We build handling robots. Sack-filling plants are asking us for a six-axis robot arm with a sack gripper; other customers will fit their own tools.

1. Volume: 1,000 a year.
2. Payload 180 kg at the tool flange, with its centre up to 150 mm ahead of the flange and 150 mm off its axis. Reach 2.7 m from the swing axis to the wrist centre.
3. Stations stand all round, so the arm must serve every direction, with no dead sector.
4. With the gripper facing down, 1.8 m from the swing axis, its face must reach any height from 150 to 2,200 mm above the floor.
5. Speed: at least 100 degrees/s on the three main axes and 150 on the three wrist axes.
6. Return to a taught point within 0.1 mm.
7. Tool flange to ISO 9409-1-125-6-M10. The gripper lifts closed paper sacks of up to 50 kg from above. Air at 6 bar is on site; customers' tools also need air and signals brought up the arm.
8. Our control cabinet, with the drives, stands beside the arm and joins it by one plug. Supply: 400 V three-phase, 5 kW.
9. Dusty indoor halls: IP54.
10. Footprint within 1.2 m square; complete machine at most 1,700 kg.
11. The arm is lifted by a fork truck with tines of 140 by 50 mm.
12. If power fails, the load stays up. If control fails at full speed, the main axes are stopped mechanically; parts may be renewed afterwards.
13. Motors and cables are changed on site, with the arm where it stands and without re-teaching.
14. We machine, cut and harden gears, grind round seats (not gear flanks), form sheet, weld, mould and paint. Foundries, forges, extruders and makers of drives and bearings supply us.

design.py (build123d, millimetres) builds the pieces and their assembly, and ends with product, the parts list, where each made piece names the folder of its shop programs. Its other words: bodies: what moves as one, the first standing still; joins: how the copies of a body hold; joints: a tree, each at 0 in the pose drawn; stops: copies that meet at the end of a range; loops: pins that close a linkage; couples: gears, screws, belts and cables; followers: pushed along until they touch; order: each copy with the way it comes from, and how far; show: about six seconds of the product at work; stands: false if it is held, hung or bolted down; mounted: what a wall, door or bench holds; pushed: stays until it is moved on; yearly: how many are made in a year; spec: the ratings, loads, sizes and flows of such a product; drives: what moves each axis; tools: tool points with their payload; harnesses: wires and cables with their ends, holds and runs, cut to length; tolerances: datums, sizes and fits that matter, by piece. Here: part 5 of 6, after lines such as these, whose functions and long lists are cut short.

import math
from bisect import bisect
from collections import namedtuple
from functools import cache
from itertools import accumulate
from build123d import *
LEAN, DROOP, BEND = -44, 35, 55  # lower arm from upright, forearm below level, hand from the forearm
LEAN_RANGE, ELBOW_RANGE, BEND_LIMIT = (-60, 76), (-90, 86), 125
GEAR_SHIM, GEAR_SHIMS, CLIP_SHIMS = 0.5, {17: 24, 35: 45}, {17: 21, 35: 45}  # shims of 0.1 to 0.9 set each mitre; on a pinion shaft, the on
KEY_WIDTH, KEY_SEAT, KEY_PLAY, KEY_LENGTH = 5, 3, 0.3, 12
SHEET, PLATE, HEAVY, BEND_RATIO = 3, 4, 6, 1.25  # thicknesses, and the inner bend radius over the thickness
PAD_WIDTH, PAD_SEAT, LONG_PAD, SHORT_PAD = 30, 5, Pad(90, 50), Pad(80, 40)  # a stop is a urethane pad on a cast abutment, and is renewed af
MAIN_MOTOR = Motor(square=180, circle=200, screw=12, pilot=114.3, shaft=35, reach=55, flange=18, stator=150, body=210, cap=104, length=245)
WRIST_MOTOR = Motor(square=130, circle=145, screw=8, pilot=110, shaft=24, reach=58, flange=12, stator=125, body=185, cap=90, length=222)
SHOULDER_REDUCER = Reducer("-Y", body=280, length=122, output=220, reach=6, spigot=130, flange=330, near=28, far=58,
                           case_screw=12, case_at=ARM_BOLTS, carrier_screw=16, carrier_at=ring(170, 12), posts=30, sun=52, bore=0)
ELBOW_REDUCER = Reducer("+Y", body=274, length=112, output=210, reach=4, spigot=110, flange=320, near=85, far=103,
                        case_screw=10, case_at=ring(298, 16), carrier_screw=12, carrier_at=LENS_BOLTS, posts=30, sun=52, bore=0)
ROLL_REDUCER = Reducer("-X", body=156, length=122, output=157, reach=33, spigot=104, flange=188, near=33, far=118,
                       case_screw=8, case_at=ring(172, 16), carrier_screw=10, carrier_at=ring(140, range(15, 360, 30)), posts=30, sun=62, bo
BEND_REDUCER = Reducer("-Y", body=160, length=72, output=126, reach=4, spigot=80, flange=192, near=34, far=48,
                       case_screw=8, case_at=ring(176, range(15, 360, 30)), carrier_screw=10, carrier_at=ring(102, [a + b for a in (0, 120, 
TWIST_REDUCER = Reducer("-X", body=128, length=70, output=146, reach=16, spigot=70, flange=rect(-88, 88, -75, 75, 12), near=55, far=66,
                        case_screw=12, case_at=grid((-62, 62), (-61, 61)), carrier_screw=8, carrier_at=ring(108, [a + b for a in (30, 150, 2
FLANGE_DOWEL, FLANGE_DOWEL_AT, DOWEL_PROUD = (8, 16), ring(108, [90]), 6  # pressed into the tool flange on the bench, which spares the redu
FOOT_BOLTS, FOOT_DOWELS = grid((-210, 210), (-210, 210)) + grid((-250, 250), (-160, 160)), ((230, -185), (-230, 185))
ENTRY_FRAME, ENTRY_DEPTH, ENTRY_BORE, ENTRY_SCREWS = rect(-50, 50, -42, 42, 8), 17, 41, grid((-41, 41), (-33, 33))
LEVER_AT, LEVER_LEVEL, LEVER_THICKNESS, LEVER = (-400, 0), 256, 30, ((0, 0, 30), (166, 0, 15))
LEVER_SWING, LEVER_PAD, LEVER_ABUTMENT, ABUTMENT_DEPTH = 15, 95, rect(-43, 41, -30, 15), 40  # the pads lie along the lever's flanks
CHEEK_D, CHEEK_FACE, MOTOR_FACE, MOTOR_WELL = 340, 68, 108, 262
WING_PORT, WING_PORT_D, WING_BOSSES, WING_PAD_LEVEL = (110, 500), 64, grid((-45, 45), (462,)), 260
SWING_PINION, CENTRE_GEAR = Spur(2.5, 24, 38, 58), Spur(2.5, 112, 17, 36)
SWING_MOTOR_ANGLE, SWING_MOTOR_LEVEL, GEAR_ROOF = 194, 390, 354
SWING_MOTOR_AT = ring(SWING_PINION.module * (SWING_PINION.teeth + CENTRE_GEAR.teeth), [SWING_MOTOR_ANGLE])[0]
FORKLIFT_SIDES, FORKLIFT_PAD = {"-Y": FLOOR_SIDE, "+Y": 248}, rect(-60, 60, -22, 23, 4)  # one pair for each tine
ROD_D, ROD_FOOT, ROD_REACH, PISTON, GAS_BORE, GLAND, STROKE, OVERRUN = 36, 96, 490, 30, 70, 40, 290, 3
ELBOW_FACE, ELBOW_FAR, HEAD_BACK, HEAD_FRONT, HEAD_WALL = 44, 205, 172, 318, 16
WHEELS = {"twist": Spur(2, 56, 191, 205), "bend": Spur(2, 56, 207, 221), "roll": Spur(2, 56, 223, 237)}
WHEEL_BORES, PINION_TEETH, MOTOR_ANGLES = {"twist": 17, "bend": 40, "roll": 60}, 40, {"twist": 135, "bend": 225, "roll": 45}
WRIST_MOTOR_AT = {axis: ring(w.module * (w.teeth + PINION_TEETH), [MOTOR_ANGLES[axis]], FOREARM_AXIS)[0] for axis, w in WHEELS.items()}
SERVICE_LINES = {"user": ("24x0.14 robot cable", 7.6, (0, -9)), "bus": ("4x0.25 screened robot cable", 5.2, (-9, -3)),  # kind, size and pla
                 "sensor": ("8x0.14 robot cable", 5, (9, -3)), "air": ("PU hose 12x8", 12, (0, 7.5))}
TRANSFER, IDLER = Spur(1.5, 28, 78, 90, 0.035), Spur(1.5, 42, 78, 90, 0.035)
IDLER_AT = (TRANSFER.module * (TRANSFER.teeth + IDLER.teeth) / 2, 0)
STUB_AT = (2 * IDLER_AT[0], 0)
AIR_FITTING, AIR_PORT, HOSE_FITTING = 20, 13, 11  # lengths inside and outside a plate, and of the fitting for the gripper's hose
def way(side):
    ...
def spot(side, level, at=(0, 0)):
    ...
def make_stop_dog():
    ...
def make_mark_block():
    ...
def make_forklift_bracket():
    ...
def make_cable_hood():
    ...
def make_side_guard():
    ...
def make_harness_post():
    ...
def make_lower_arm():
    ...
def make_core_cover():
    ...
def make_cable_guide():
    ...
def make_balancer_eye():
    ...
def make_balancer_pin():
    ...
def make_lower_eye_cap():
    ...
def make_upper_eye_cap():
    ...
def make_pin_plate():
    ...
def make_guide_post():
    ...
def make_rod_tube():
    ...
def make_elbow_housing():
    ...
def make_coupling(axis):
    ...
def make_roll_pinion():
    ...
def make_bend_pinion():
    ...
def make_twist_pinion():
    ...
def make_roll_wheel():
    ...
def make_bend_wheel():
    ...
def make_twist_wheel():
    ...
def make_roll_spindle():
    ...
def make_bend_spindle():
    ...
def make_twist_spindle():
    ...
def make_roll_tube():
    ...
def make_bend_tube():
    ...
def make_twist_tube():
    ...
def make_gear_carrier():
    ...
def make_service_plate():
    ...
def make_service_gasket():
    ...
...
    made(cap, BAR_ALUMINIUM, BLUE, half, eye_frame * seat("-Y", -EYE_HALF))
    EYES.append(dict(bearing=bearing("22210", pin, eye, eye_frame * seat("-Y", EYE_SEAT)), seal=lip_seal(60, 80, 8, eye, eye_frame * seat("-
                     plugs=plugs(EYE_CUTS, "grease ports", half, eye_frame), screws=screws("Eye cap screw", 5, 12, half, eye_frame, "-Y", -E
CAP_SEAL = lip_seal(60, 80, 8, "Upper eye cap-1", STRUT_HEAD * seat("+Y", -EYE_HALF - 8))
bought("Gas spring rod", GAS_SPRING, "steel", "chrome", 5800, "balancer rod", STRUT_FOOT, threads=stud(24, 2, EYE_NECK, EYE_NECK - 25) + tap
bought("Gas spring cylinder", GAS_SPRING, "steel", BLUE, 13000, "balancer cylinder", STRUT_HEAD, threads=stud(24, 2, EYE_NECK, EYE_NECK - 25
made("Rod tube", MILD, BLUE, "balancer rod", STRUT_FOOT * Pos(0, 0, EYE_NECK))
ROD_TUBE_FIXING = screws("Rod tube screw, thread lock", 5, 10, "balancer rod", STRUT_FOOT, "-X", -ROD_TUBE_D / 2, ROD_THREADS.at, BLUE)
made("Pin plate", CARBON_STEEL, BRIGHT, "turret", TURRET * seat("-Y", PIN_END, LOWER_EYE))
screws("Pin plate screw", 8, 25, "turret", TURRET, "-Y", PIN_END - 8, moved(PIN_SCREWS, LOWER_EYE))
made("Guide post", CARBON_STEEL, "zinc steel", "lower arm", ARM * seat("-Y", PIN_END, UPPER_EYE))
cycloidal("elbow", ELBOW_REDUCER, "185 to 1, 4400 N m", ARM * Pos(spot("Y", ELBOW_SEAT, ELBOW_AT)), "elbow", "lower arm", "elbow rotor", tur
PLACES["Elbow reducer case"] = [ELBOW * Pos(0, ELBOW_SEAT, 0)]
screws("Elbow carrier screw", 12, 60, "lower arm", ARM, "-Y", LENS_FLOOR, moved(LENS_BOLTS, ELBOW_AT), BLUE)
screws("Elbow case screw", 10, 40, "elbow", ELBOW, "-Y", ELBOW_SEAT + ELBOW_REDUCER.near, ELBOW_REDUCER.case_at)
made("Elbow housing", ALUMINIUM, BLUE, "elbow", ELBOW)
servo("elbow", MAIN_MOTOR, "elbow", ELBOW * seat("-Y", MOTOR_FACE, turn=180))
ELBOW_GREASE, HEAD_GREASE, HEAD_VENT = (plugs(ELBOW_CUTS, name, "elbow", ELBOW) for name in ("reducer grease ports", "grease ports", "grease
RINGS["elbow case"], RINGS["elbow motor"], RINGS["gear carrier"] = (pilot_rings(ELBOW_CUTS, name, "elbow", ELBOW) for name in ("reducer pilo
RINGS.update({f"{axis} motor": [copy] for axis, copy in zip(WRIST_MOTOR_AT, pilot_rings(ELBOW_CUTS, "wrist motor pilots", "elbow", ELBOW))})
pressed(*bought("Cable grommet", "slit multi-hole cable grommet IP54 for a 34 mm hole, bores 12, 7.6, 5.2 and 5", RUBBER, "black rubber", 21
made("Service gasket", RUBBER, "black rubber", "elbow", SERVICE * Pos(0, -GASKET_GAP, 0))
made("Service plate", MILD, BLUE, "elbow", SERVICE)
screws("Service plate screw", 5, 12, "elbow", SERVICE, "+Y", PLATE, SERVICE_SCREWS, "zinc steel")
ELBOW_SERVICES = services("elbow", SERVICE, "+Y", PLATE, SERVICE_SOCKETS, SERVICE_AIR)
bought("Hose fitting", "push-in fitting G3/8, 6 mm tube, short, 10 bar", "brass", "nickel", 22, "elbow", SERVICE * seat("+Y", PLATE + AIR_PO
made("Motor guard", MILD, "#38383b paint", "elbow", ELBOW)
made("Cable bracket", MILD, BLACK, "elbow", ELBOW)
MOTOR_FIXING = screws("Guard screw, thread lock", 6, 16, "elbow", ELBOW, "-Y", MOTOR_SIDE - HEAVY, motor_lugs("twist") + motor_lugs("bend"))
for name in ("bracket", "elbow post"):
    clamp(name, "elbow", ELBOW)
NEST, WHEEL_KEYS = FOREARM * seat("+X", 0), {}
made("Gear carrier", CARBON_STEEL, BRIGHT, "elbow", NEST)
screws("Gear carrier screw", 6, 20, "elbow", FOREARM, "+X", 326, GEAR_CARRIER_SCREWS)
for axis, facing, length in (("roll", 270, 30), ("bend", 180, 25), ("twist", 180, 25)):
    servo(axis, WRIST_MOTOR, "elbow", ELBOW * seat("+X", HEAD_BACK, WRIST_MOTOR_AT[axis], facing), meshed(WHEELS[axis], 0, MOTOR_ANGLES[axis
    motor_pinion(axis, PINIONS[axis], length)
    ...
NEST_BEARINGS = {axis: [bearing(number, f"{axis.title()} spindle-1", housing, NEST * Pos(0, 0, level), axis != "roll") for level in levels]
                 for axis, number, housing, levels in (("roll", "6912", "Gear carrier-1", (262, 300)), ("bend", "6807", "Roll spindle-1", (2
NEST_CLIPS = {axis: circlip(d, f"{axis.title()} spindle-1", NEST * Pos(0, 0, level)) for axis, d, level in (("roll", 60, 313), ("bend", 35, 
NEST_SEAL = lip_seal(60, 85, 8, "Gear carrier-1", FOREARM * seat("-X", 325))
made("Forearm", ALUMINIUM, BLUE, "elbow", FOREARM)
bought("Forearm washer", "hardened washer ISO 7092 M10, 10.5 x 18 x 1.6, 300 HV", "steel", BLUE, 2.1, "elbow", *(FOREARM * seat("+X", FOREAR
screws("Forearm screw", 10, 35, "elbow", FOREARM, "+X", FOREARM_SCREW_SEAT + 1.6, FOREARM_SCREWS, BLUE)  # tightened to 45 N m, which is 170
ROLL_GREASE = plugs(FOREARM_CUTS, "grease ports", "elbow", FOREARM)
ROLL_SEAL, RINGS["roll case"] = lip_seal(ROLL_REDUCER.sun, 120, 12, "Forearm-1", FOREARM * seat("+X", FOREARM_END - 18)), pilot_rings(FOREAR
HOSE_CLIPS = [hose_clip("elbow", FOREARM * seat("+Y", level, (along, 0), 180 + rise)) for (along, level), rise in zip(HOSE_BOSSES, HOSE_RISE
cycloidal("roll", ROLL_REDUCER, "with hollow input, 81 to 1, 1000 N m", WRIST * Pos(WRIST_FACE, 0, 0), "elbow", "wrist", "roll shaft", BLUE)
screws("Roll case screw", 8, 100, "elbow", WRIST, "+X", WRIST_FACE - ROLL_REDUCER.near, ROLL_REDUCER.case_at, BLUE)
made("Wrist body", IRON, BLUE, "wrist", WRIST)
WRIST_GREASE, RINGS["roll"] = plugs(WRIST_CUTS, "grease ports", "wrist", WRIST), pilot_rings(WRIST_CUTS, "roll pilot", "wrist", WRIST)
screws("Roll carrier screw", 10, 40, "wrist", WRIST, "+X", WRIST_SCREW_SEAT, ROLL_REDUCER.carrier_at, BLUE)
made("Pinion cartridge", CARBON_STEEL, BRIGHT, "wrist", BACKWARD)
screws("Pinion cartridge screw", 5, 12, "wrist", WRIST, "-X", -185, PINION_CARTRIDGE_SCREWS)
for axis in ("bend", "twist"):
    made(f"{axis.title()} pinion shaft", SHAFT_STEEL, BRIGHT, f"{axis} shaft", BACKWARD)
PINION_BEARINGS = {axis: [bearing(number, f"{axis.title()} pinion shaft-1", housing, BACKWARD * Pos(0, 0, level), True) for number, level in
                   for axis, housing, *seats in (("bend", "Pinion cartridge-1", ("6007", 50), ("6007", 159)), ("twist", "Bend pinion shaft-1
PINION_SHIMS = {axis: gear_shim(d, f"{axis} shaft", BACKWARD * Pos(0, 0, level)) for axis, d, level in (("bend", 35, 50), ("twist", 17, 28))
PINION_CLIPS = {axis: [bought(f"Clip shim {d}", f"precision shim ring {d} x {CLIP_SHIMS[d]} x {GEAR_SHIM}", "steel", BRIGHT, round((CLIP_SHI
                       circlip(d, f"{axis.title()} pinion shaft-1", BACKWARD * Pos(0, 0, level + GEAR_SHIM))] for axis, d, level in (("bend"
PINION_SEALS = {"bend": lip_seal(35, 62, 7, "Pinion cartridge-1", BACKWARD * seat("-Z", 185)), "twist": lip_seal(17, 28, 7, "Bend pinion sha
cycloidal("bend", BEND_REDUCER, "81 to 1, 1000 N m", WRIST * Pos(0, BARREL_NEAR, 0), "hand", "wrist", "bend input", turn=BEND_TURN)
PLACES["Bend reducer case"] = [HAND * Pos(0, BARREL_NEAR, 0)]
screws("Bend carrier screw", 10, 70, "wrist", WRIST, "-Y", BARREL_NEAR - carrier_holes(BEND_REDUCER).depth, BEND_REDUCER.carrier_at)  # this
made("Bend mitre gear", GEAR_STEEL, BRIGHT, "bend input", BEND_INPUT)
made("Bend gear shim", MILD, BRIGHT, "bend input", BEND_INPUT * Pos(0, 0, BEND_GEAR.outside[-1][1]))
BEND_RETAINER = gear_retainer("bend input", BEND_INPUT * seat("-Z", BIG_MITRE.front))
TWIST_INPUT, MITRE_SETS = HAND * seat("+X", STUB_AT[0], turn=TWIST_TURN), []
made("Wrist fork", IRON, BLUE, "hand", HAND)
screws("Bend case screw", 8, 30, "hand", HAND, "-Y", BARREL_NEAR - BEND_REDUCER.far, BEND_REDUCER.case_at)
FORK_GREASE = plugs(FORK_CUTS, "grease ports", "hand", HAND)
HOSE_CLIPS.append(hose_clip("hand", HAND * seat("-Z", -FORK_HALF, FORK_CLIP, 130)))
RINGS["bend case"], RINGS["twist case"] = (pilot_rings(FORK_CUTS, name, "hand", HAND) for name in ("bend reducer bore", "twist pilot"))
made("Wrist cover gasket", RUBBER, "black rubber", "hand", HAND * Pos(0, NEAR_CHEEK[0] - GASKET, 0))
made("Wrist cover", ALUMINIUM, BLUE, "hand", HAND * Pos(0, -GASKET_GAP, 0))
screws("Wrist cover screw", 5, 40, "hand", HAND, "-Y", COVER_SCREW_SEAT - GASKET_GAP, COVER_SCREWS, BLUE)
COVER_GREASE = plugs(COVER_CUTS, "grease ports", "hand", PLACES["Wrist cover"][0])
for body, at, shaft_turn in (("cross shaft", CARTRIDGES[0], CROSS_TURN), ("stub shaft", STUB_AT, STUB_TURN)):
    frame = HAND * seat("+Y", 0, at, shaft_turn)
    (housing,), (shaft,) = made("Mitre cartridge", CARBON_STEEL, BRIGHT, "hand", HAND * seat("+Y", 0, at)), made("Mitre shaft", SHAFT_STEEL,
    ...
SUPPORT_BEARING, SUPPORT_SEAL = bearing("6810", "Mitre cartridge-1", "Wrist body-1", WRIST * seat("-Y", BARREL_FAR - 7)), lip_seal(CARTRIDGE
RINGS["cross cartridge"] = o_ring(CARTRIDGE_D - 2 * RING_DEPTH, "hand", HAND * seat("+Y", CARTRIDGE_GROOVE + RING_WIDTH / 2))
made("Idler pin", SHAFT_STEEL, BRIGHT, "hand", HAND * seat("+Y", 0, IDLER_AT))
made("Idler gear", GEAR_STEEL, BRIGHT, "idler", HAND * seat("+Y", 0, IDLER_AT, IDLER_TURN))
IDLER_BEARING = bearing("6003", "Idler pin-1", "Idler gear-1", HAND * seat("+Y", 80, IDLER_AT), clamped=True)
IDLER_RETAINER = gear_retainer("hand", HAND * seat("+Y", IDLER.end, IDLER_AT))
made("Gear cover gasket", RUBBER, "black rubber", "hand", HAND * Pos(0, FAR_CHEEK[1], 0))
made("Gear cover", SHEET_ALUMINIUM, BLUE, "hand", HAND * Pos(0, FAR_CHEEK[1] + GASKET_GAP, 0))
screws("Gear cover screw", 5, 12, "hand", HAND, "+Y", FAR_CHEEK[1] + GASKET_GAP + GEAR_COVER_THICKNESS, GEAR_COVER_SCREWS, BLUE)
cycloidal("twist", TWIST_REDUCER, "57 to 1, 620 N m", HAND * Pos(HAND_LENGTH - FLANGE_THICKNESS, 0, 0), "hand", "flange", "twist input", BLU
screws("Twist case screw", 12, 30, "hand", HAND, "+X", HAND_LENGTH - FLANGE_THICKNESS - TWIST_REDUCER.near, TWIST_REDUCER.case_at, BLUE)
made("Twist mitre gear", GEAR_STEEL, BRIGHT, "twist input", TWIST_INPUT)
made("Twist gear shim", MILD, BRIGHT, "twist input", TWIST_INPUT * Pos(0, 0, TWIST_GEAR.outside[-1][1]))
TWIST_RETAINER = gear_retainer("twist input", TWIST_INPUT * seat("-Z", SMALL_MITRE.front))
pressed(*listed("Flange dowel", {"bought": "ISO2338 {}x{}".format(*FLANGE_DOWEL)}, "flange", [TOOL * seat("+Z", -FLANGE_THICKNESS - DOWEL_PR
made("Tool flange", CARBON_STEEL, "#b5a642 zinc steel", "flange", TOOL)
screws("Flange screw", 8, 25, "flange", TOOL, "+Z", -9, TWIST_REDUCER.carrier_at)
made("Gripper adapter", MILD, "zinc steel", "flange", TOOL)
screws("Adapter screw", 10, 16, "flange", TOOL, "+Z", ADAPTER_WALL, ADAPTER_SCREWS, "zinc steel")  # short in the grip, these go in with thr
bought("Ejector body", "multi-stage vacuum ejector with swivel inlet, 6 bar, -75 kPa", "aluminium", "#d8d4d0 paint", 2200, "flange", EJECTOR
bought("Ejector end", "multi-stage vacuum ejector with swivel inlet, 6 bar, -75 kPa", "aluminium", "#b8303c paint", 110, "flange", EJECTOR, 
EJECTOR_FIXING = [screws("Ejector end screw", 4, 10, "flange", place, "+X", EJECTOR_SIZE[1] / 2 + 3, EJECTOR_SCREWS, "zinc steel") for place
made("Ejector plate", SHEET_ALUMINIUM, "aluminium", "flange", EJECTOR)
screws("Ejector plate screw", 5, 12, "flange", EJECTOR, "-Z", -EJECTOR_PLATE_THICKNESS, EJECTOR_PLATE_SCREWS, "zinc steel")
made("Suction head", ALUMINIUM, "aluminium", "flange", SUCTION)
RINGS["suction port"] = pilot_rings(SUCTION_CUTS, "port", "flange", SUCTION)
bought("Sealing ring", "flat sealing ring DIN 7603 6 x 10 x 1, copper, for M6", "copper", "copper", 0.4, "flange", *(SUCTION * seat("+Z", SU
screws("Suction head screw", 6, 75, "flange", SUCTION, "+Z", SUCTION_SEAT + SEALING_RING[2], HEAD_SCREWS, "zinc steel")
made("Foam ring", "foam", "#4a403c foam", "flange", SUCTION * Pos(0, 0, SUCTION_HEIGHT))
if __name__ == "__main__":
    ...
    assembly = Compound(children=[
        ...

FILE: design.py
        PLACES["Swing pinion screw, thread lock"][0] * make_button_screw(*SCREWS["Swing pinion screw, thread lock"]),  # Swing pinion screw, thread lock-1
        PLACES["Stop dog"][0] * make_stop_dog(),  # Stop dog-1
        *[place * make_cap_screw(*SCREWS["Dog screw"]) for place in PLACES["Dog screw"]],  # Dog screw
        PLACES["Mark block"][0] * make_mark_block(),  # Mark block-1
        *[place * make_cap_screw(*SCREWS["Mark block screw"]) for place in PLACES["Mark block screw"]],  # Mark block screw
        *[place * make_forklift_bracket() for place in PLACES["Forklift bracket"]],  # Forklift bracket
        *[place * make_washer(37, 21, 3) for place in PLACES["Forklift washer"]],  # Forklift washer
        *[place * make_hexagon_bolt(20, 55) for place in PLACES["Forklift bolt"]],  # Forklift bolt
        PLACES["Cable hood"][0] * make_cable_hood(),  # Cable hood-1
        *[place * make_cap_screw(*SCREWS["Hood screw, thread lock"]) for place in PLACES["Hood screw, thread lock"]],  # Hood screw, thread lock
        PLACES["Side guard"][0] * make_side_guard(),  # Side guard-1
        *[place * make_cap_screw(*SCREWS["Guard screw, thread lock"]) for place in PLACES["Guard screw, thread lock"]],  # Guard screw, thread lock
        *[place * make_harness_post() for place in PLACES["Harness post"]],  # Harness post
        *[place * make_cap_screw(*SCREWS["Post screw, thread lock"]) for place in PLACES["Post screw, thread lock"]],  # Post screw, thread lock
        PLACES["Harness clamp 42"][0] * make_harness_clamp(42),  # Harness clamp 42-1
        *[place * make_cap_screw(*SCREWS["Clamp screw, thread lock"]) for place in PLACES["Clamp screw, thread lock"]],  # Clamp screw, thread lock
        PLACES["Harness clamp 38"][0] * make_harness_clamp(38),  # Harness clamp 38-1
        *[place * make_harness_clamp(34) for place in PLACES["Harness clamp 34"]],  # Harness clamp 34
        PLACES["Shoulder reducer case"][0] * make_reducer_case(SHOULDER_REDUCER),  # Shoulder reducer case-1
        PLACES["Shoulder reducer carrier"][0] * make_reducer_carrier(SHOULDER_REDUCER),  # Shoulder reducer carrier-1
        PLACES["Shoulder reducer input"][0] * make_reducer_input(SHOULDER_REDUCER),  # Shoulder reducer input-1
        PLACES["Shoulder reducer gear set"][0] * make_reducer_gear_set(SHOULDER_REDUCER),  # Shoulder reducer gear set-1
        *[place * make_reducer_bearing(SHOULDER_REDUCER) for place in PLACES["Shoulder reducer main bearing"]],  # Shoulder reducer main bearing
        PLACES["Shoulder reducer seal"][0] * make_reducer_seal(SHOULDER_REDUCER),  # Shoulder reducer seal-1
        PLACES["Shoulder reducer end cover"][0] * make_reducer_end_cover(SHOULDER_REDUCER),  # Shoulder reducer end cover-1
        *[place * make_cap_screw(*SCREWS["Shoulder carrier screw"]) for place in PLACES["Shoulder carrier screw"]],  # Shoulder carrier screw
        *[place * make_stop_pad(LONG_PAD) for place in PLACES["Stop pad 90"]],  # Stop pad 90
        PLACES["Lower arm"][0] * make_lower_arm(),  # Lower arm-1
        *[place * make_cap_screw(*SCREWS["Shoulder case screw"]) for place in PLACES["Shoulder case screw"]],  # Shoulder case screw
        PLACES["O ring 280"][0] * make_o_ring(280),  # O ring 280-1
        *[place * make_o_ring(110) for place in PLACES["O ring 110"]],  # O ring 110
        *[place * make_core_cover() for place in PLACES["Core cover"]],  # Core cover
        *[place * make_cap_screw(*SCREWS["Core cover screw"]) for place in PLACES["Core cover screw"]],  # Core cover screw
        PLACES["Cable guide"][0] * make_cable_guide(),  # Cable guide-1
        *[place * make_clinch_nut() for place in PLACES["Clinch nut"]],  # Clinch nut
        *[place * make_cap_screw(*SCREWS["Guide screw"]) for place in PLACES["Guide screw"]],  # Guide screw
        *[place * make_cap_screw(*SCREWS["Guide clamp screw, thread lock"]) for place in PLACES["Guide clamp screw, thread lock"]],  # Guide clamp screw, thread lock
        *[place * make_balancer_pin() for place in PLACES["Balancer pin"]],  # Balancer pin
        *[place * make_balancer_eye() for place in PLACES["Balancer eye"]],  # Balancer eye
        PLACES["Lower eye cap"][0] * make_lower_eye_cap(),  # Lower eye cap-1
        *[place * make_inner_ring("22210") for place in PLACES["Bearing 22210 inner ring"]],  # Bearing 22210 inner ring
        *[place * make_outer_ring("22210") for place in PLACES["Bearing 22210 outer ring"]],  # Bearing 22210 outer ring
        *[place * make_lip_seal(60, 80, 8) for place in PLACES["Lip seal 60x80"]],  # Lip seal 60x80
        *[place * make_cap_screw(*SCREWS["Eye cap screw"]) for place in PLACES["Eye cap screw"]],  # Eye cap screw
        PLACES["Upper eye cap"][0] * make_upper_eye_cap(),  # Upper eye cap-1
        PLACES["Gas spring rod"][0] * make_gas_spring_rod(),  # Gas spring rod-1
        PLACES["Gas spring cylinder"][0] * make_gas_spring_cylinder(),  # Gas spring cylinder-1
        PLACES["Rod tube"][0] * make_rod_tube(),  # Rod tube-1
        *[place * make_cap_screw(*SCREWS["Rod tube screw, thread lock"]) for place in PLACES["Rod tube screw, thread lock"]],  # Rod tube screw, thread lock
        PLACES["Pin plate"][0] * make_pin_plate(),  # Pin plate-1
        *[place * make_cap_screw(*SCREWS["Pin plate screw"]) for place in PLACES["Pin plate screw"]],  # Pin plate screw
        PLACES["Guide post"][0] * make_guide_post(),  # Guide post-1
        PLACES["Elbow reducer case"][0] * make_reducer_case(ELBOW_REDUCER),  # Elbow reducer case-1
        PLACES["Elbow reducer carrier"][0] * make_reducer_carrier(ELBOW_REDUCER),  # Elbow reducer carrier-1
        PLACES["Elbow reducer input"][0] * make_reducer_input(ELBOW_REDUCER),  # Elbow reducer input-1
        PLACES["Elbow reducer gear set"][0] * make_reducer_gear_set(ELBOW_REDUCER),  # Elbow reducer gear set-1
        *[place * make_reducer_bearing(ELBOW_REDUCER) for place in PLACES["Elbow reducer main bearing"]],  # Elbow reducer main bearing
        PLACES["Elbow reducer seal"][0] * make_reducer_seal(ELBOW_REDUCER),  # Elbow reducer seal-1
        *[place * make_cap_screw(*SCREWS["Elbow carrier screw"]) for place in PLACES["Elbow carrier screw"]],  # Elbow carrier screw
        *[place * make_cap_screw(*SCREWS["Elbow case screw"]) for place in PLACES["Elbow case screw"]],  # Elbow case screw
        PLACES["Elbow housing"][0] * make_elbow_housing(),  # Elbow housing-1
        PLACES["O ring 274"][0] * make_o_ring(274),  # O ring 274-1
        PLACES["Cable grommet"][0] * make_cable_grommet(),  # Cable grommet-1
        PLACES["Service gasket"][0] * make_service_gasket(),  # Service gasket-1
        PLACES["Service plate"][0] * make_service_plate(),  # Service plate-1
        *[place * make_cap_screw(*SCREWS["Service plate screw"]) for place in PLACES["Service plate screw"]],  # Service plate screw
        PLACES["Hose fitting"][0] * make_hose_fitting(),  # Hose fitting-1
        PLACES["Motor guard"][0] * make_motor_guard(),  # Motor guard-1
        PLACES["Cable bracket"][0] * make_cable_bracket(),  # Cable bracket-1
        PLACES["Harness clamp 26"][0] * make_harness_clamp(26),  # Harness clamp 26-1
        PLACES["Gear carrier"][0] * make_gear_carrier(),  # Gear carrier-1
        *[place * make_cap_screw(*SCREWS["Gear carrier screw"]) for place in PLACES["Gear carrier screw"]],  # Gear carrier screw
        *[place * make_motor_housing(WRIST_MOTOR) for place in PLACES["Wrist motor housing"]],  # Wrist motor housing
        *[place * make_motor_stator(WRIST_MOTOR) for place in PLACES["Wrist motor stator"]],  # Wrist motor stator
        *[place * make_motor_rotor(WRIST_MOTOR) for place in PLACES["Wrist motor rotor"]],  # Wrist motor rotor
        *[place * make_motor_brake(WRIST_MOTOR) for place in PLACES["Wrist motor brake"]],  # Wrist motor brake
        *[place * make_motor_encoder(WRIST_MOTOR) for place in PLACES["Wrist motor encoder"]],  # Wrist motor encoder
        *[place * make_cap_screw(*SCREWS["Wrist motor screw"]) for place in PLACES["Wrist motor screw"]],  # Wrist motor screw
        PLACES["Roll pinion"][0] * make_roll_pinion(),  # Roll pinion-1
        PLACES["Roll pinion screw, thread lock"][0] * make_cap_screw(*SCREWS["Roll pinion screw, thread lock"]),  # Roll pinion screw, thread lock-1
        PLACES["Roll spindle"][0] * make_roll_spindle(),  # Roll spindle-1
        PLACES["Roll wheel"][0] * make_roll_wheel(),  # Roll wheel-1
        *[place * make_key(KEY_LENGTH) for place in PLACES["Key 5x12"]],  # Key 5x12
        PLACES["Roll tube"][0] * make_roll_tube(),  # Roll tube-1
        *[place * make_coupling("roll") for place in PLACES["Roll coupling"]],  # Roll coupling
        PLACES["Bend pinion"][0] * make_bend_pinion(),  # Bend pinion-1
        PLACES["Bend pinion screw, thread lock"][0] * make_cap_screw(*SCREWS["Bend pinion screw, thread lock"]),  # Bend pinion screw, thread lock-1
        PLACES["Bend spindle"][0] * make_bend_spindle(),  # Bend spindle-1
        PLACES["Bend wheel"][0] * make_bend_wheel(),  # Bend wheel-1
        PLACES["Bend tube"][0] * make_bend_tube(),  # Bend tube-1
        *[place * make_coupling("bend") for place in PLACES["Bend coupling"]],  # Bend coupling
        PLACES["Twist pinion"][0] * make_twist_pinion(),  # Twist pinion-1
        PLACES["Twist pinion screw, thread lock"][0] * make_cap_screw(*SCREWS["Twist pinion screw, thread lock"]),  # Twist pinion screw, thread lock-1
        PLACES["Twist spindle"][0] * make_twist_spindle(),  # Twist spindle-1
        PLACES["Twist wheel"][0] * make_twist_wheel(),  # Twist wheel-1
        PLACES["Twist tube"][0] * make_twist_tube(),  # Twist tube-1
        *[place * make_coupling("twist") for place in PLACES["Twist coupling"]],  # Twist coupling
        *[place * make_inner_ring("6912") for place in PLACES["Bearing 6912 inner ring"]],  # Bearing 6912 inner ring
        *[place * make_outer_ring("6912") for place in PLACES["Bearing 6912 outer ring"]],  # Bearing 6912 outer ring
        *[place * make_inner_ring("6807") for place in PLACES["Bearing 6807 inner ring"]],  # Bearing 6807 inner ring
        *[place * make_outer_ring("6807") for place in PLACES["Bearing 6807 outer ring"]],  # Bearing 6807 outer ring
        *[place * make_inner_ring("6803") for place in PLACES["Bearing 6803 inner ring"]],  # Bearing 6803 inner ring
        *[place * make_outer_ring("6803") for place in PLACES["Bearing 6803 outer ring"]],  # Bearing 6803 outer ring
        PLACES["Circlip 60"][0] * make_circlip(60),  # Circlip 60-1
        *[place * make_circlip(35) for place in PLACES["Circlip 35"]],  # Circlip 35
        *[place * make_circlip(17) for place in PLACES["Circlip 17"]],  # Circlip 17

        PLACES["Lip seal 60x85"][0] * make_lip_seal(60, 85, 8),  # Lip seal 60x85-1
        PLACES["Forearm"][0] * make_forearm(),  # Forearm-1
        *[place * make_washer(18, 10.5, 1.6) for place in PLACES["Forearm washer"]],  # Forearm washer
        *[place * make_cap_screw(*SCREWS["Forearm screw"]) for place in PLACES["Forearm screw"]],  # Forearm screw
        PLACES["Lip seal 62x120"][0] * make_lip_seal(62, 120, 12),  # Lip seal 62x120-1
        PLACES["O ring 156"][0] * make_o_ring(156),  # O ring 156-1
        *[place * make_hose_clip() for place in PLACES["Hose clip"]],  # Hose clip
        PLACES["Roll reducer case"][0] * make_reducer_case(ROLL_REDUCER),  # Roll reducer case-1
        PLACES["Roll reducer carrier"][0] * make_reducer_carrier(ROLL_REDUCER),  # Roll reducer carrier-1
        PLACES["Roll reducer input"][0] * make_reducer_input(ROLL_REDUCER),  # Roll reducer input-1
        PLACES["Roll reducer gear set"][0] * make_reducer_gear_set(ROLL_REDUCER),  # Roll reducer gear set-1
        *[place * make_reducer_bearing(ROLL_REDUCER) for place in PLACES["Roll reducer main bearing"]],  # Roll reducer main bearing
        PLACES["Roll reducer seal"][0] * make_reducer_seal(ROLL_REDUCER),  # Roll reducer seal-1
        PLACES["Roll reducer input seal"][0] * make_input_seal(ROLL_REDUCER),  # Roll reducer input seal-1
        *[place * make_cap_screw(*SCREWS["Roll case screw"]) for place in PLACES["Roll case screw"]],  # Roll case screw
        PLACES["Wrist body"][0] * make_wrist_body(),  # Wrist body-1
        PLACES["O ring 104"][0] * make_o_ring(104),  # O ring 104-1
        *[place * make_cap_screw(*SCREWS["Roll carrier screw"]) for place in PLACES["Roll carrier screw"]],  # Roll carrier screw
        PLACES["Pinion cartridge"][0] * make_pinion_cartridge(),  # Pinion cartridge-1
        *[place * make_cap_screw(*SCREWS["Pinion cartridge screw"]) for place in PLACES["Pinion cartridge screw"]],  # Pinion cartridge screw
        PLACES["Bend pinion shaft"][0] * make_bend_pinion_shaft(),  # Bend pinion shaft-1
        PLACES["Twist pinion shaft"][0] * make_twist_pinion_shaft(),  # Twist pinion shaft-1
        *[place * make_inner_ring("6007") for place in PLACES["Bearing 6007 inner ring"]],  # Bearing 6007 inner ring
        *[place * make_outer_ring("6007") for place in PLACES["Bearing 6007 outer ring"]],  # Bearing 6007 outer ring
        *[place * make_inner_ring("6003") for place in PLACES["Bearing 6003 inner ring"]],  # Bearing 6003 inner ring
        *[place * make_outer_ring("6003") for place in PLACES["Bearing 6003 outer ring"]],  # Bearing 6003 outer ring
        PLACES["Gear shim 35"][0] * make_washer(GEAR_SHIMS[35], 35, GEAR_SHIM),  # Gear shim 35-1
        *[place * make_washer(GEAR_SHIMS[17], 17, GEAR_SHIM) for place in PLACES["Gear shim 17"]],  # Gear shim 17
        PLACES["Clip shim 35"][0] * make_washer(CLIP_SHIMS[35], 35, GEAR_SHIM),  # Clip shim 35-1
        PLACES["Clip shim 17"][0] * make_washer(CLIP_SHIMS[17], 17, GEAR_SHIM),  # Clip shim 17-1
        PLACES["Lip seal 35x62"][0] * make_lip_seal(35, 62, 7),  # Lip seal 35x62-1
        PLACES["Lip seal 17x28"][0] * make_lip_seal(17, 28, 7),  # Lip seal 17x28-1
        PLACES["Bend reducer case"][0] * make_reducer_case(BEND_REDUCER),  # Bend reducer case-1
        PLACES["Bend reducer carrier"][0] * make_reducer_carrier(BEND_REDUCER),  # Bend reducer carrier-1
        PLACES["Bend reducer input"][0] * make_reducer_input(BEND_REDUCER),  # Bend reducer input-1
        PLACES["Bend reducer gear set"][0] * make_reducer_gear_set(BEND_REDUCER),  # Bend reducer gear set-1
        *[place * make_reducer_bearing(BEND_REDUCER) for place in PLACES["Bend reducer main bearing"]],  # Bend reducer main bearing
        PLACES["Bend reducer seal"][0] * make_reducer_seal(BEND_REDUCER),  # Bend reducer seal-1
        PLACES["Bend reducer end cover"][0] * make_reducer_end_cover(BEND_REDUCER),  # Bend reducer end cover-1
        *[place * make_cap_screw(*SCREWS["Bend carrier screw"]) for place in PLACES["Bend carrier screw"]],  # Bend carrier screw
        PLACES["Bend mitre gear"][0] * make_bend_mitre_gear(),  # Bend mitre gear-1
        PLACES["Bend gear shim"][0] * make_bend_gear_shim(),  # Bend gear shim-1
        *[place * make_gear_retainer() for place in PLACES["Gear retainer"]],  # Gear retainer
        *[place * make_cap_screw(*SCREWS["Gear retainer screw, thread lock"]) for place in PLACES["Gear retainer screw, thread lock"]],  # Gear retainer screw, thread lock
        PLACES["Wrist fork"][0] * make_wrist_fork(),  # Wrist fork-1
        *[place * make_cap_screw(*SCREWS["Bend case screw"]) for place in PLACES["Bend case screw"]],  # Bend case screw
        PLACES["O ring 160"][0] * make_o_ring(160),  # O ring 160-1
        PLACES["O ring 128"][0] * make_o_ring(128),  # O ring 128-1
        PLACES["Wrist cover gasket"][0] * make_wrist_cover_gasket(),  # Wrist cover gasket-1
        PLACES["Wrist cover"][0] * make_wrist_cover(),  # Wrist cover-1
        *[place * make_cap_screw(*SCREWS["Wrist cover screw"]) for place in PLACES["Wrist cover screw"]],  # Wrist cover screw
        *[place * make_mitre_cartridge() for place in PLACES["Mitre cartridge"]],  # Mitre cartridge
        *[place * make_mitre_shaft() for place in PLACES["Mitre shaft"]],  # Mitre shaft
        *[place * make_bearing_spacer() for place in PLACES["Bearing spacer"]],  # Bearing spacer
        *[place * make_transfer_gear() for place in PLACES["Transfer gear"]],  # Transfer gear
        *[place * make_cap_screw(*SCREWS["Mitre cartridge screw"]) for place in PLACES["Mitre cartridge screw"]],  # Mitre cartridge screw
        PLACES["Bearing 6810 inner ring"][0] * make_inner_ring("6810"),  # Bearing 6810 inner ring-1
        PLACES["Bearing 6810 outer ring"][0] * make_outer_ring("6810"),  # Bearing 6810 outer ring-1
        PLACES["Lip seal 50x65"][0] * make_lip_seal(50, 65, 7),  # Lip seal 50x65-1
        PLACES["O ring 46"][0] * make_o_ring(46),  # O ring 46-1
        PLACES["Idler pin"][0] * make_idler_pin(),  # Idler pin-1
        PLACES["Idler gear"][0] * make_idler_gear(),  # Idler gear-1
        PLACES["Gear cover gasket"][0] * make_gear_cover_gasket(),  # Gear cover gasket-1
        PLACES["Gear cover"][0] * make_gear_cover(),  # Gear cover-1
        *[place * make_cap_screw(*SCREWS["Gear cover screw"]) for place in PLACES["Gear cover screw"]],  # Gear cover screw
        PLACES["Twist reducer case"][0] * make_reducer_case(TWIST_REDUCER),  # Twist reducer case-1
        PLACES["Twist reducer carrier"][0] * make_reducer_carrier(TWIST_REDUCER),  # Twist reducer carrier-1
        PLACES["Twist reducer input"][0] * make_reducer_input(TWIST_REDUCER),  # Twist reducer input-1
        PLACES["Twist reducer gear set"][0] * make_reducer_gear_set(TWIST_REDUCER),  # Twist reducer gear set-1
        *[place * make_reducer_bearing(TWIST_REDUCER) for place in PLACES["Twist reducer main bearing"]],  # Twist reducer main bearing
        PLACES["Twist reducer seal"][0] * make_reducer_seal(TWIST_REDUCER),  # Twist reducer seal-1
        PLACES["Twist reducer input seal"][0] * make_input_seal(TWIST_REDUCER),  # Twist reducer input seal-1
        *[place * make_cap_screw(*SCREWS["Twist case screw"]) for place in PLACES["Twist case screw"]],  # Twist case screw
        PLACES["Twist mitre gear"][0] * make_twist_mitre_gear(),  # Twist mitre gear-1
        PLACES["Twist gear shim"][0] * make_twist_gear_shim(),  # Twist gear shim-1
        PLACES["Flange dowel"][0] * make_dowel(*FLANGE_DOWEL),  # Flange dowel-1
        PLACES["Tool flange"][0] * make_tool_flange(),  # Tool flange-1
        *[place * make_cap_screw(*SCREWS["Flange screw"]) for place in PLACES["Flange screw"]],  # Flange screw
        PLACES["Gripper adapter"][0] * make_gripper_adapter(),  # Gripper adapter-1
        *[place * make_cap_screw(*SCREWS["Adapter screw"]) for place in PLACES["Adapter screw"]],  # Adapter screw
        PLACES["Ejector body"][0] * make_ejector_body(),  # Ejector body-1
        *[place * make_ejector_end() for place in PLACES["Ejector end"]],  # Ejector end
        *[place * make_cap_screw(*SCREWS["Ejector end screw"]) for place in PLACES["Ejector end screw"]],  # Ejector end screw
        PLACES["Ejector plate"][0] * make_ejector_plate(),  # Ejector plate-1
        *[place * make_cap_screw(*SCREWS["Ejector plate screw"]) for place in PLACES["Ejector plate screw"]],  # Ejector plate screw
        PLACES["Suction head"][0] * make_suction_head(),  # Suction head-1
        PLACES["O ring 56"][0] * make_o_ring(56),  # O ring 56-1
        *[place * make_sealing_ring() for place in PLACES["Sealing ring"]],  # Sealing ring
        *[place * make_cap_screw(*SCREWS["Suction head screw"]) for place in PLACES["Suction head screw"]],  # Suction head screw
        PLACES["Foam ring"][0] * make_foam_ring(),  # Foam ring-1
    ])


# ================================================================ Motion
def point(frame, *at):
    return [round(v, 4) for v in (frame * Pos(*at)).position]


def toward(frame, side):
    along = way(side) if isinstance(side, str) else Vector(side).normalized()
    return [round(v, 8) for v in (frame * Pos(along)).position - frame.position]


def hinge(name, on, moves, frame, side, level=0, at=(0, 0), **more):
    return {"name": name, "type": "hinge", "on": on, "moves": moves, "at": point(frame, spot(side, level, at)), "axis": toward(frame, side), **more}


def geared(follows, drive, ratio, follower, driver, **more):
    return {"follows": follows, "drive": drive, "ratio": ratio, "between": every(follower, driver), **more}


RATIOS = {"swing": 35.6, "shoulder": 185, "elbow": 185, "roll": 81, "bend": 81, "twist": 57}

JOINTS = [
    hinge("swing", "base", "turret", BASE, "Z", 250, range=[-180, 180]),
    hinge("shoulder", "turret", "lower arm", ARM, "Y", 25, range=[a - LEAN for a in LEAN_RANGE]),
    hinge("elbow", "lower arm", "elbow", ELBOW, "Y", 20, range=[a + LEAN - DROOP for a in ELBOW_RANGE]),
    hinge("roll", "elbow", "wrist", WRIST, "X", -265, range=[-360, 360]),
    hinge("bend", "wrist", "hand", WRIST, "Y", range=[-BEND_LIMIT - BEND, BEND_LIMIT - BEND]),
    hinge("twist", "hand", "flange", HAND, "X", 165, range=[-360, 360]),
    hinge("stop lever", "base", "stop lever", BASE, "Z", LEVER_LEVEL + 10, LEVER_AT, range=[-LEVER_SWING, LEVER_SWING]),
    hinge("balancer pivot", "turret", "balancer rod", STRUT_FOOT, "Y"),
    {"name": "balancer stroke", "type": "slide", "on": "balancer rod", "moves": "balancer cylinder", "at": point(STRUT_FOOT, 0, 0, ROD_REACH), "axis": toward(STRUT_FOOT, "Z"),
     "range": [SHORTEST - EYE_TO_EYE.length, LONGEST - EYE_TO_EYE.length]},
    hinge("centre gear", "turret", "centre gear", SWING_FACE, "Z"),
    hinge("swing rotor", "turret", "swing rotor", TURRET, "Z", SWING_MOTOR_LEVEL, SWING_MOTOR_AT),
    hinge("shoulder rotor", "turret", "shoulder rotor", ARM, "Y", MOTOR_FACE),
    hinge("elbow rotor", "elbow", "elbow rotor", ELBOW, "Y", MOTOR_FACE),
    *(hinge(f"{axis} rotor", "elbow", f"{axis} rotor", ELBOW, "X", HEAD_BACK, at) for axis, at in WRIST_MOTOR_AT.items()),
    *(hinge(f"{axis} shaft", "elbow", f"{axis} shaft", FOREARM, "X", 300) for axis in WHEELS),
    hinge("bend input", "wrist", "bend input", WRIST, "Y", -90),
    hinge("cross shaft", "hand", "cross shaft", HAND, "Y", 50),
    hinge("idler", "hand", "idler", HAND, "Y", 85, IDLER_AT),
    hinge("stub shaft", "hand", "stub shaft", HAND, "Y", 50, STUB_AT),
    hinge("twist input", "hand", "twist input", HAND, "X", 165)]
COUPLES = [
    geared("centre gear", "swing", RATIOS["swing"], "Swing reducer input", "Swing reducer carrier", unit=True),
    geared("swing rotor", "centre gear", -CENTRE_GEAR.teeth / SWING_PINION.teeth, "Swing pinion", "Centre gear"),
    geared("shoulder rotor", "shoulder", -RATIOS["shoulder"], "Shoulder reducer input", "Shoulder reducer end cover", unit=True),
    geared("elbow rotor", "elbow", -RATIOS["elbow"], "Elbow reducer input", "Elbow reducer carrier", unit=True),
    geared("roll shaft", "roll", RATIOS["roll"], "Roll reducer input", "Roll reducer carrier", unit=True),
    geared("bend input", "bend", -RATIOS["bend"], "Bend reducer input", "Bend reducer end cover", unit=True),
    geared("bend shaft", "bend input", -1, "Bend pinion shaft", "Bend mitre gear"),
    geared("twist input", "twist", RATIOS["twist"], "Twist reducer input", "Twist reducer carrier", unit=True),
    geared("stub shaft", "twist input", -1, "Mitre shaft-2", "Twist mitre gear"),
    geared("idler", "stub shaft", -TRANSFER.teeth / IDLER.teeth, "Idler gear", "Transfer gear-2"),
    geared("cross shaft", "idler", -IDLER.teeth / TRANSFER.teeth, "Transfer gear-1", "Idler gear"),
    geared("twist shaft", "cross shaft", 1, "Twist pinion shaft", "Mitre shaft-1"),
    *(geared(f"{axis} rotor", f"{axis} shaft", -w.teeth / PINION_TEETH, f"{axis.title()} pinion", f"{axis.title()} wheel") for axis, w in WHEELS.items())]
# The wrist is a differential: the bend motor also turns with roll, and the twist motor with roll and bend. Each couple and drive names one of these only
RATINGS = {"swing": (4000, 9000, 125), "shoulder": (4600, 11000, 115), "elbow": (4200, 9000, 125), "roll": (1000, 2000, 182), "bend": (1000, 2000, 175), "twist": (620, 1200, 265)}
DRIVES = [{"joint": axis, "by": MOTORS[axis]["parts"][1:3], "rated": rated, "peak": peak, "speed": speed, "brake": True, **({"with": "roll"} if axis == "bend" else {"with": "bend"} if axis == "twist" else {})}
          for axis, (rated, peak, speed) in RATINGS.items()]


# ================================================================ Order of assembly
def put(frame, side, travel, *lots):
    """One step for each lot of copies, all from the same side."""
    return [{"put": every(lot) if isinstance(lot, str) else list(lot), "from": toward(frame, side), "travel": travel} for lot in lots]


def lead_in(frame, lot, *moves):
    """One step with several straight moves, from the place outward."""
    return {"put": lot, "path": [[round(v, 4) for v in (frame * Pos(move)).position - frame.position] for move in moves]}


def group(name, first, *later):
    return [{"group": name, "steps": [{"put": every(first) if isinstance(first, str) else first}, *(step for lot in later for step in lot)]}]


def fit_motor(axis):
    motor = MOTORS[axis]
    if "pinion" not in motor:
        return put(motor["frame"], "-Z", 260, RINGS[f"{axis} motor"], motor["parts"], motor["screws"])
    return group(f"{axis} motor", motor["parts"], put(motor["frame"], "+Z", 90, *motor["pinion"])) + put(motor["frame"], "-Z", 260, RINGS[f"{axis} motor"], f"@{axis} motor", motor["screws"])


def fit_clamps(*names):
    return [step for name in names for step in put(CLAMPED[name]["place"], "+Z", 30, CLAMPED[name]["clamp"], CLAMPED[name]["screws"])]


def fit_plugs(copies):
    return [step for copy in copies for step in put(place_of(copy), "+Z", 30, [copy])]


def screw_on(fittings):
    return [step for place, *lots in fittings for step in put(place, "+Z", 40, *lots)]


def fit_spindle(axis):
    """The first bearing is pressed on by its inner ring before the spindle goes in."""
    first = [] if axis == "roll" else put(FOREARM, "+X", 230, NEST_BEARINGS[axis][0])
    return group(f"{axis} spindle", f"{axis.title()} spindle", put(NEST, "+X", 20, WHEEL_KEYS[axis]), put(FOREARM, "-X", 40, f"{axis.title()} wheel"), first)


def fit_tube(axis):
    rear, front = every(f"{axis.title()} coupling")
    return group(f"{axis} tube", f"{axis.title()} tube", put(FOREARM, "-X", 20, [rear]), put(FOREARM, "+X", 20, [front])) + put(FOREARM, "+X", 750, f"@{axis} tube")


def fit_pinion_shaft(axis):
    return group(f"{axis} pinion shaft", f"{axis.title()} pinion shaft", put(WRIST, "-X", 260, PINION_SHIMS[axis], PINION_BEARINGS[axis][0]),
                 put(WRIST, "+X", 40, PINION_SEALS["twist"]) if axis == "bend" else [])


def fit_mitre_set(k):
    parts = MITRE_SETS[k]
    return group(f"mitre set {k + 1}", parts["housing"], [] if k else put(HAND, "-Y", 40, RINGS["cross cartridge"]), put(HAND, "-Y", 90, parts["bearings"][0], parts["shim"], parts["shaft"]),
                 put(HAND, "+Y", 60, parts["spacer"], parts["bearings"][1]), put(PLACES["Mitre shaft"][k], "+X", 50, parts["key"]),
                 put(HAND, "+Y", 30, parts["gear"], *parts["retainer"])) + put(HAND, "+Y", 100, f"@mitre set {k + 1}")


ORDER = [
    {"put": every("Base")}, *screw_on(LEVER_STOPS), *fit_plugs(BASE_PLUGS), *put(BASE, "+Y", 30, BASE_GREASE), *put(BASE, "-X", 170, "Earth screw"),
    *put(BASE, "+Z", 300, SLEEVE_SEAL, RINGS["swing case"], REDUCERS["swing"], "Swing case screw", "Centre gear", "Centre gear screw",
         "Stop lever", "Lever pivot", "Pivot screw", ZERO_PINS, "Zero block", "Zero block screw"),
    *group("turret", "Turret", put(TURRET, "-Z", 90, "Stop dog", "Dog screw"), put(TURRET, "+Z", 90, MARK_PINS, "Mark block", "Mark block screw"),
           put(TURRET, "-Y", 80, "Balancer pin-1"), screw_on(ARM_STOPS), fit_plugs(TURRET_GREASE)),
    *group("cable sleeve", "Cable sleeve", put(TURRET, "-Z", 220, RINGS["sleeve"]), put(TURRET, "+Z", 240, "Sleeve liner")),
    *put(TURRET, "+Z", 300, RINGS["swing"], "@turret"), lead_in(TURRET, every("Swing carrier screw"), (0, 0, 110), (0, -450, 0)), *put(TURRET, "+Z", 500, "@cable sleeve", "Sleeve screw"),
    *fit_clamps("wing"), *fit_motor("swing"), *put(TURRET, "+Z", 500, "Cable hood", HOOD_FIXING),
    *put(TURRET, "-Y", 300, RINGS["shoulder"], REDUCERS["shoulder"]), *put(TURRET, "+Y", 250, "Shoulder carrier screw"), *fit_motor("shoulder"),
    *group("lower arm", "Lower arm", put(ARM, "-Y", 80, "Balancer pin-2", ARM_GREASE, *CORE_COVERS[0]), put(ARM, "+Y", 140, *CORE_COVERS[1], RINGS["shoulder case"], RINGS["elbow"]), screw_on(ELBOW_STOPS)),
    *put(ARM, "-Y", 350, "@lower arm", "Shoulder case screw"),
    *group("elbow", "Elbow housing", put(ELBOW, "-Y", 160, RINGS["elbow case"], REDUCERS["elbow"], "Elbow case screw", HEAD_GREASE),
           put(ELBOW, "+Y", 120, ELBOW_GREASE), fit_plugs(HEAD_VENT), put(ELBOW, "-X", 60, "Cable grommet")),
    *put(ARM, "+Y", 250, "@elbow"), *put(ARM, "-Y", 120, "Elbow carrier screw"), *fit_motor("elbow"),
    *fit_spindle("roll"), *fit_spindle("bend"), *fit_spindle("twist"),
    *group("gear nest", "Gear carrier", put(FOREARM, "-X", 40, NEST_BEARINGS["roll"][0]),
           *(put(FOREARM, "-X", 260, f"@{axis} spindle") + put(FOREARM, "+X", 80, NEST_BEARINGS[axis][1], NEST_CLIPS[axis]) for axis in ("roll", "bend", "twist")), put(FOREARM, "+X", 150, NEST_SEAL)),
    *put(FOREARM, "+X", 750, RINGS["gear carrier"], "@gear nest", "Gear carrier screw"), *fit_motor("roll"), *fit_motor("bend"), *fit_motor("twist"),
    *fit_tube("twist"), *fit_tube("bend"), *fit_tube("roll"), *put(FOREARM, "+X", 750, "Forearm"),
    *put(FOREARM, "+X", 200, "Forearm washer", "Forearm screw", ROLL_SEAL, RINGS["roll case"], REDUCERS["roll"], "Roll case screw"),
    *fit_plugs(ROLL_GREASE),
    *fit_pinion_shaft("bend"), *fit_pinion_shaft("twist"),
    *group("pinion cartridge", "Pinion cartridge", *(put(WRIST, "+X", 280, f"@{axis} pinion shaft") + put(WRIST, "-X", 90, PINION_BEARINGS[axis][1], *PINION_CLIPS[axis]) for axis in ("bend", "twist")),
           put(WRIST, "-X", 110, PINION_SEALS["bend"])),
    *group("wrist body", "Wrist body", put(WRIST, "-X", 220, "@pinion cartridge", "Pinion cartridge screw", RINGS["roll"]),
           put(WRIST, "+Y", 60, SUPPORT_BEARING, SUPPORT_SEAL), put(WRIST, "+Z", 40, WRIST_GREASE)),
    *put(WRIST, "+X", 120, "@wrist body"),
    *(lead_in(WRIST, [screw], (45, 0, 0), (0, *at)) for screw, at in zip(every("Roll carrier screw"), ROLL_REDUCER.carrier_at)), *put(HAND, "+X", 220, "Wrist fork"), *fit_plugs(FORK_GREASE),
    *group("bend reducer", REDUCERS["bend"], put(WRIST, "+Y", 40, "Bend gear shim", "Bend mitre gear", *BEND_RETAINER)),
    *put(HAND, "-Y", 120, RINGS["bend case"], "@bend reducer", "Bend carrier screw", "Bend case screw", "Wrist cover gasket", "Wrist cover", "Wrist cover screw"), *fit_plugs(COVER_GREASE),
    *put(HAND, "+Y", 60, "Idler pin"), *fit_mitre_set(0), *fit_mitre_set(1), *put(HAND, "+Y", 60, "Mitre cartridge screw"),
    *group("idler", "Idler gear", put(HAND, "+Y", 30, IDLER_BEARING)),
    *put(HAND, "+Y", 40, "@idler", *IDLER_RETAINER, "Gear cover gasket", "Gear cover", "Gear cover screw"),
    *group("twist reducer", REDUCERS["twist"], put(HAND, "-X", 40, "Twist gear shim", "Twist mitre gear", *TWIST_RETAINER)),
    *group("tool flange", "Tool flange", put(TOOL, "-Z", 30, "Flange dowel")),
    *put(HAND, "+X", 100, RINGS["twist case"], "@twist reducer", "Twist case screw", "@tool flange", "Flange screw"),
    *group("balancer", every("Gas spring rod", "Gas spring cylinder"), put(STRUT_FOOT, "+Z", 800, "Rod tube"), put(STRUT_FOOT, "-X", 30, ROD_TUBE_FIXING),
           put(STRUT_FOOT, "-Z", 60, "Balancer eye-1"), put(STRUT_HEAD, "-Z", 60, "Balancer eye-2"),
           *(put(TURRET, "+Y", 30, eye["seal"]) + put(TURRET, "-Y", 80, eye["bearing"]) + fit_plugs(eye["plugs"]) for eye in EYES)),
    *group("cable guide", "Cable guide", put(ARM, "+Y", 20, "Clinch nut")),
    *put(TURRET, "-Y", 120, "@balancer", "Pin plate", "Pin plate screw", "Lower eye cap", "Upper eye cap", "Eye cap screw", CAP_SEAL, "Guide post", "@cable guide", "Guide screw"),
    *put(TURRET, "-X", 40, *POST_FIXING["turret"]), *put(ELBOW, "-X", 40, *POST_FIXING["elbow"]),
    *put(ELBOW, "-Y", 150, "Cable bracket", MOTOR_FIXING[2:]),
    *put(TURRET, "-Y", 40, "Side guard", SIDE_FIXING),
    *group("bulkhead plate", "Bulkhead plate", put(BASE, "+X", 20, "Bulkhead gasket"), put(BASE, "-X", 40, "Cable entry", "Cable entry screw")),
    lead_in(BASE, ["@bulkhead plate"], (-120, 0, 0), (0, -97, 30), (-140, 0, 0)), *put(BASE, "-X", 260, "Bulkhead screw"),
    *fit_clamps("post", "guard rear", "guard front", "guide low", "guide high", "bracket", "elbow post"),
    *put(ELBOW, "-Y", 150, "Motor guard"), lead_in(ELBOW, MOTOR_FIXING[:2], (0, -35, 0), (-300, 0, 0)),
    *group("service plate", "Service plate", put(ELBOW, "+Y", 40, ELBOW_SERVICES, "Hose fitting")), *put(ELBOW, "+Y", 50, "Service gasket", "@service plate", "Service plate screw"),
    *put(BASE, "-Z", 40, "Base floor", "Floor screw"),  # the loop is dressed from below, and renewed through the bulkhead

    *group("box cover", "Box cover", put(BASE, "-Z", 20, "Box cover gasket")), *put(BASE, "+Z", 30, "@box cover", "Box cover screw"),
    *group("connector plate", "Connector plate", put(BASE, "-X", 40, "Main socket", "Main socket screw", BASE_SERVICES), put(BASE, "+X", 40, "Connector gasket")),
    *group("battery plate", "Battery plate", put(BASE, "+X", 30, "Battery gasket", "Board standoff", "Encoder board", BOARD_SCREWS, "Battery pack", BATTERY_PACK_SCREWS)),
    *put(BASE, "-X", 60, "@connector plate", "@battery plate", "Rear plate screw"),
    *(step for k, side in enumerate(FORKLIFT_SIDES)
      for step in put(TURRET, side, 70, *(every(f"Forklift {name}")[count * k:count * (k + 1)] for name, count in (("bracket", 2), ("washer", 4), ("bolt", 4))))),
    *group("pedestal", "Pedestal foot", put(BASE, "+Z", 750, "Pedestal column", "Pedestal rib", "Pedestal top"), put(BASE, "+Z", 80, "Foot dowel", "Diamond pin")),
    lead_in(BASE, ["@pedestal"], (0, 0, -40), (-1200, 0, 0)),  # the finished robot is set on its pedestal by its forklift brackets
    *(lead_in(BASE, [copy], (0, 0, 75), (0, math.copysign(200, y), 0)) for name in ("Foot washer", "Foot bolt") for copy, (_, y) in zip(every(name), FOOT_BOLTS)),
    *group("ejector", "Ejector body", *(put(place, "+X", 30, end, fixing) for place, end, fixing in zip(PLACES["Ejector end"], every("Ejector end"), EJECTOR_FIXING)),
           put(TOOL, "-Z", 40, "Ejector plate", "Ejector plate screw")),
    *put(TOOL, "+Z", 100, "Gripper adapter", "Adapter screw", "@ejector", RINGS["suction port"], "Suction head", "Sealing ring", "Suction head screw", "Foam ring"),
    *screw_on(HOSE_CLIPS)]

# ================================================================ Wiring; the controller, with its drives and stop circuit, stands in its own cabinet
# 400 V three-phase from six drives, through the main socket: 18 A (peak 45) to each main motor (4 mm2), 7.2 A (peak 18) to each wrist motor (1.5 mm2).
# At 1.6 N m/A the fastest motor, the elbow's at 3850 rpm, has 370 V of back EMF. The drives hold each motor to its power above 1500 rpm.
# The bundle is sized for the duty: over a cycle the shoulder draws about 0.8 of its rated current, and no other axis half of it.
# 24 V from six brake outputs, through the main socket: 1.2 A to each main motor's brake and 0.8 A to each wrist motor's, in the motor's power plug.
# 5 V and six serial pairs, through the main socket and the encoder board: 0.1 A to each encoder; 3.6 V backup from the battery.
# 24 V user signals, a field bus and 6 bar air run from the connector plate to the service plate; the air goes on to the ejector,
# and is switched by the gripper's own valve at the cabinet, which only power shuts. Earth goes from the main socket to its own screw in the base, and with each motor's cable to its link.
POWER_PINS = {"M23 6": (1, 2, 6, 3, 4, 5), "M17 6": (1, 2, 3, 6, 4, 5)}  # U, V, W, earth, brake + and -, as on standard 5 + PE servo plugs, whose earth contact leads and is bonded to the shell
ENCODER_PINS = ("+5V", "0V", "BAT", "0V", "{}_DATA_P", "{}_DATA_N", "FG")  # FG is the drain wire of the cable's screen, which goes on to the controller's frame
LETTERS = {"swing": "S", "shoulder": "L", "elbow": "U", "roll": "R", "bend": "B", "twist": "T"}
ENCODER_PLUGS = {plug: [net.format(letter) for letter in letters for net in ENCODER_PINS] + ["FG"] for plug, letters in (("J1", "SLU"), ("J2", "RBT"))}
LINK_PINS = ["+5V_IN", "0V", *(net.format(letter) for letter in LETTERS.values() for net in ENCODER_PINS[4:6]), "FG"]
CORE_COLOURS = ("red", "black", "orange", "brown", "blue", "white", "green", "yellow", "grey", "pink", "violet", "white", "green", "yellow", "grey")
PLUG_EXITS = {"swing": (TURRET, "-X"), "shoulder": (TURRET, "-Z"), "elbow": (ELBOW, "+Z"), "roll": (ELBOW, "-X"), "bend": (ELBOW, "-X"), "twist": (ELBOW, "-X")}


def end(on, by, frame, at, out, **more):
    return {"on": on, "by": by, "at": point(frame, at), "out": toward(frame, out), **more}


def wrapped(*via):
    return {"via": list(via), "cover": "white sleeve"}


ENDS = {"power": end("Main socket-1", "lead", place_of("Main socket-1"), (0, 20, -12), "-Z", pitch=1, row=[0, 0, 1]), **{plug: {"board": "Encoder board-1", "ref": plug, "keyed": "socket number on plug and board"} for plug in ENCODER_PLUGS}}
CABLES = []
for k, (axis, letter) in enumerate(LETTERS.items()):
    motor, leaves = MOTORS[axis], toward(*PLUG_EXITS[axis])
    plug, size, across, amps, hold = ("M23 6", 4, 12.4, 18, 1.2) if motor["motor"] is MAIN_MOTOR else ("M17 6", 1.5, 9, 7.2, 0.8)
    for name, on, by, mouth in zip(("power", "encoder"), motor["parts"][::4], (plug, "M12 8"), socket_places(motor["motor"])):
        ENDS[f"{letter} {name}"] = end(on, by, motor["frame"], mouth, "+X", exit=leaves, keyed="axis letter on plug and motor")
    cores = [*((f"{letter}_{phase}", colour, amps) for phase, colour in zip("UVW", ("red", "white", "black"))), ("PE", "green-yellow", 0),
             *((f"{letter}_BRAKE_{pole}", f"{colour} 0.5 mm2", hold) for pole, colour in (("P", "yellow"), ("N", "blue")))]
    CABLES.append({"kind": f"4x{size}+2x0.5 screened robot cable 600 V", "d": across, "from": "power", "to": f"{letter} power",
                   "cores": [[net, str(6 * k + lead), str(pin), colour, load] for lead, (pin, (net, colour, load)) in enumerate(zip(POWER_PINS[plug], cores), 1)]})
    CABLES.append({"kind": "7x0.14 screened twisted pair robot cable", "d": 5, "from": f"J{1 + k // 3}", "to": f"{letter} encoder",
                   "cores": [[net.format(letter), str(len(ENCODER_PINS) * (k % 3) + pin), str(pin), colour, 0.1] for pin, (net, colour) in enumerate(zip(ENCODER_PINS, CORE_COLOURS), 1)]})
for name, copies in (("base", BASE_SERVICES), ("elbow", ELBOW_SERVICES)):
    for kind, by, depth, copy in zip(("user", "bus", "sensor", "air"), ("ferrule", "ferrule", "ferrule", "fitting"), (-10, -10, -10, -AIR_FITTING), copies):  # contacts are crimped on the bench
        ENDS[f"{name} {kind}"] = end(copy, by, place_of(copy), (0, 0, depth), "-Z")
CABLES += [{"kind": kind, "d": d, "from": f"base {name}", "to": f"elbow {name}"} for name, (kind, d, _) in SERVICE_LINES.items()]
HOLDS = {name: {"by": held["clamp"][0], "at": point(held["place"], 0, 0, SHEET + held["bore"] / 2), "along": toward(held["place"], "X")} for name, held in CLAMPED.items()}
HOLDS["base"] = {"by": "Cable entry-1", "at": point(place_of("Cable entry-1"), 0, 0, ENTRY_DEPTH / 2), "along": [1, 0, 0]}
HOLDS.update({f"{name} grommet": {"by": "Cable grommet-1", "at": point(place_of("Cable grommet-1"), *at, -7.5), "along": toward(ELBOW, "X")} for name, (_, _, at) in SERVICE_LINES.items()})
HOLDS["wrist motors"] = {"at": point(ELBOW, -157, -20, 205), "along": [0, 1, 0]}
HOLDS["shoulder motor"] = {"at": point(TURRET, spot("Y", 262, WING_PORT)), "along": [0, 1, 0]}
SWING_LOOP = (-100, -10, 60), (-20, 0, 33), (50, 0, 55), (30, 0, 105), (0, 0, 190), (0, 0, 380)  # one bow over the floor of the base, then up the axis, so that the swing is taken in twist
RUNS = [
    wrapped("power", 296, "base"), ["J1", 272, "base"], ["J2", 258, "base"],
    ["base user", 345, "base"], ["base bus", 375, "base"], ["base sensor", 335, "base"], ["base air", 355, "base"],
    wrapped("base", 1040, *(point(BASE, at) for at in SWING_LOOP), point(TURRET, -30, 60, 520), "wing"),
    wrapped("wing", 310, point(TURRET, -262, 52, 510), "post"),
    wrapped("post", 395, point(TURRET, -275, -185, 440), point(TURRET, -150, -225, 425), "guard rear"),
    wrapped("guard rear", 252, "guard front"),
    wrapped("guard front", 590, point(TURRET, 305, -240, 620), "guide low"),
    wrapped("guide low", 315, "guide high"),
    wrapped("guide high", 626, point(ARM, -25, -238, 1000), "bracket"),
    wrapped("bracket", 355, point(ELBOW, -95, -200, 240), "wrist motors"),
    wrapped("wrist motors", 186, "elbow post"),
    ["post", 280, point(TURRET, -320, -160, 520), "S power"], ["post", 295, point(TURRET, -320, -135, 550), "S encoder"],
    wrapped("wing", 600, point(TURRET, -210, 85, 595), point(TURRET, -140, 90, 645), point(TURRET, -40, 110, 600), point(TURRET, spot("Y", 200, WING_PORT)), "shoulder motor"),
    ["shoulder motor", 165, "L power"], ["shoulder motor", 215, "L encoder"],
    ["elbow post", 275, point(ELBOW, -157, 230, 170), "U power"], ["elbow post", 335, point(ELBOW, -140, 270, 170), "U encoder"],
    *(["wrist motors", length, f"{letter} {name}"] for letter, *lengths in (("R", 205, 180), ("B", 290, 235), ("T", 340, 295)) for name, length in zip(("power", "encoder"), lengths)),
    *(["elbow post", outside, point(ELBOW, -110, 200, 215), f"{name} grommet", inside, f"elbow {name}"]
      for name, outside, inside in (("user", 410, 190), ("bus", 410, 170), ("sensor", 405, 150), ("air", 405, 235)))]
ROLL_LOOP = (-330, 90, 190), (-160, 150, 260), (-20, 240, 130), (0, 200, -90)
TWIST_LOOP = (150, 0, -115), (130, -40, -230), (60, 90, -260), (50, 200, -120), (110, 130, -10)  # slack for a whole turn each way
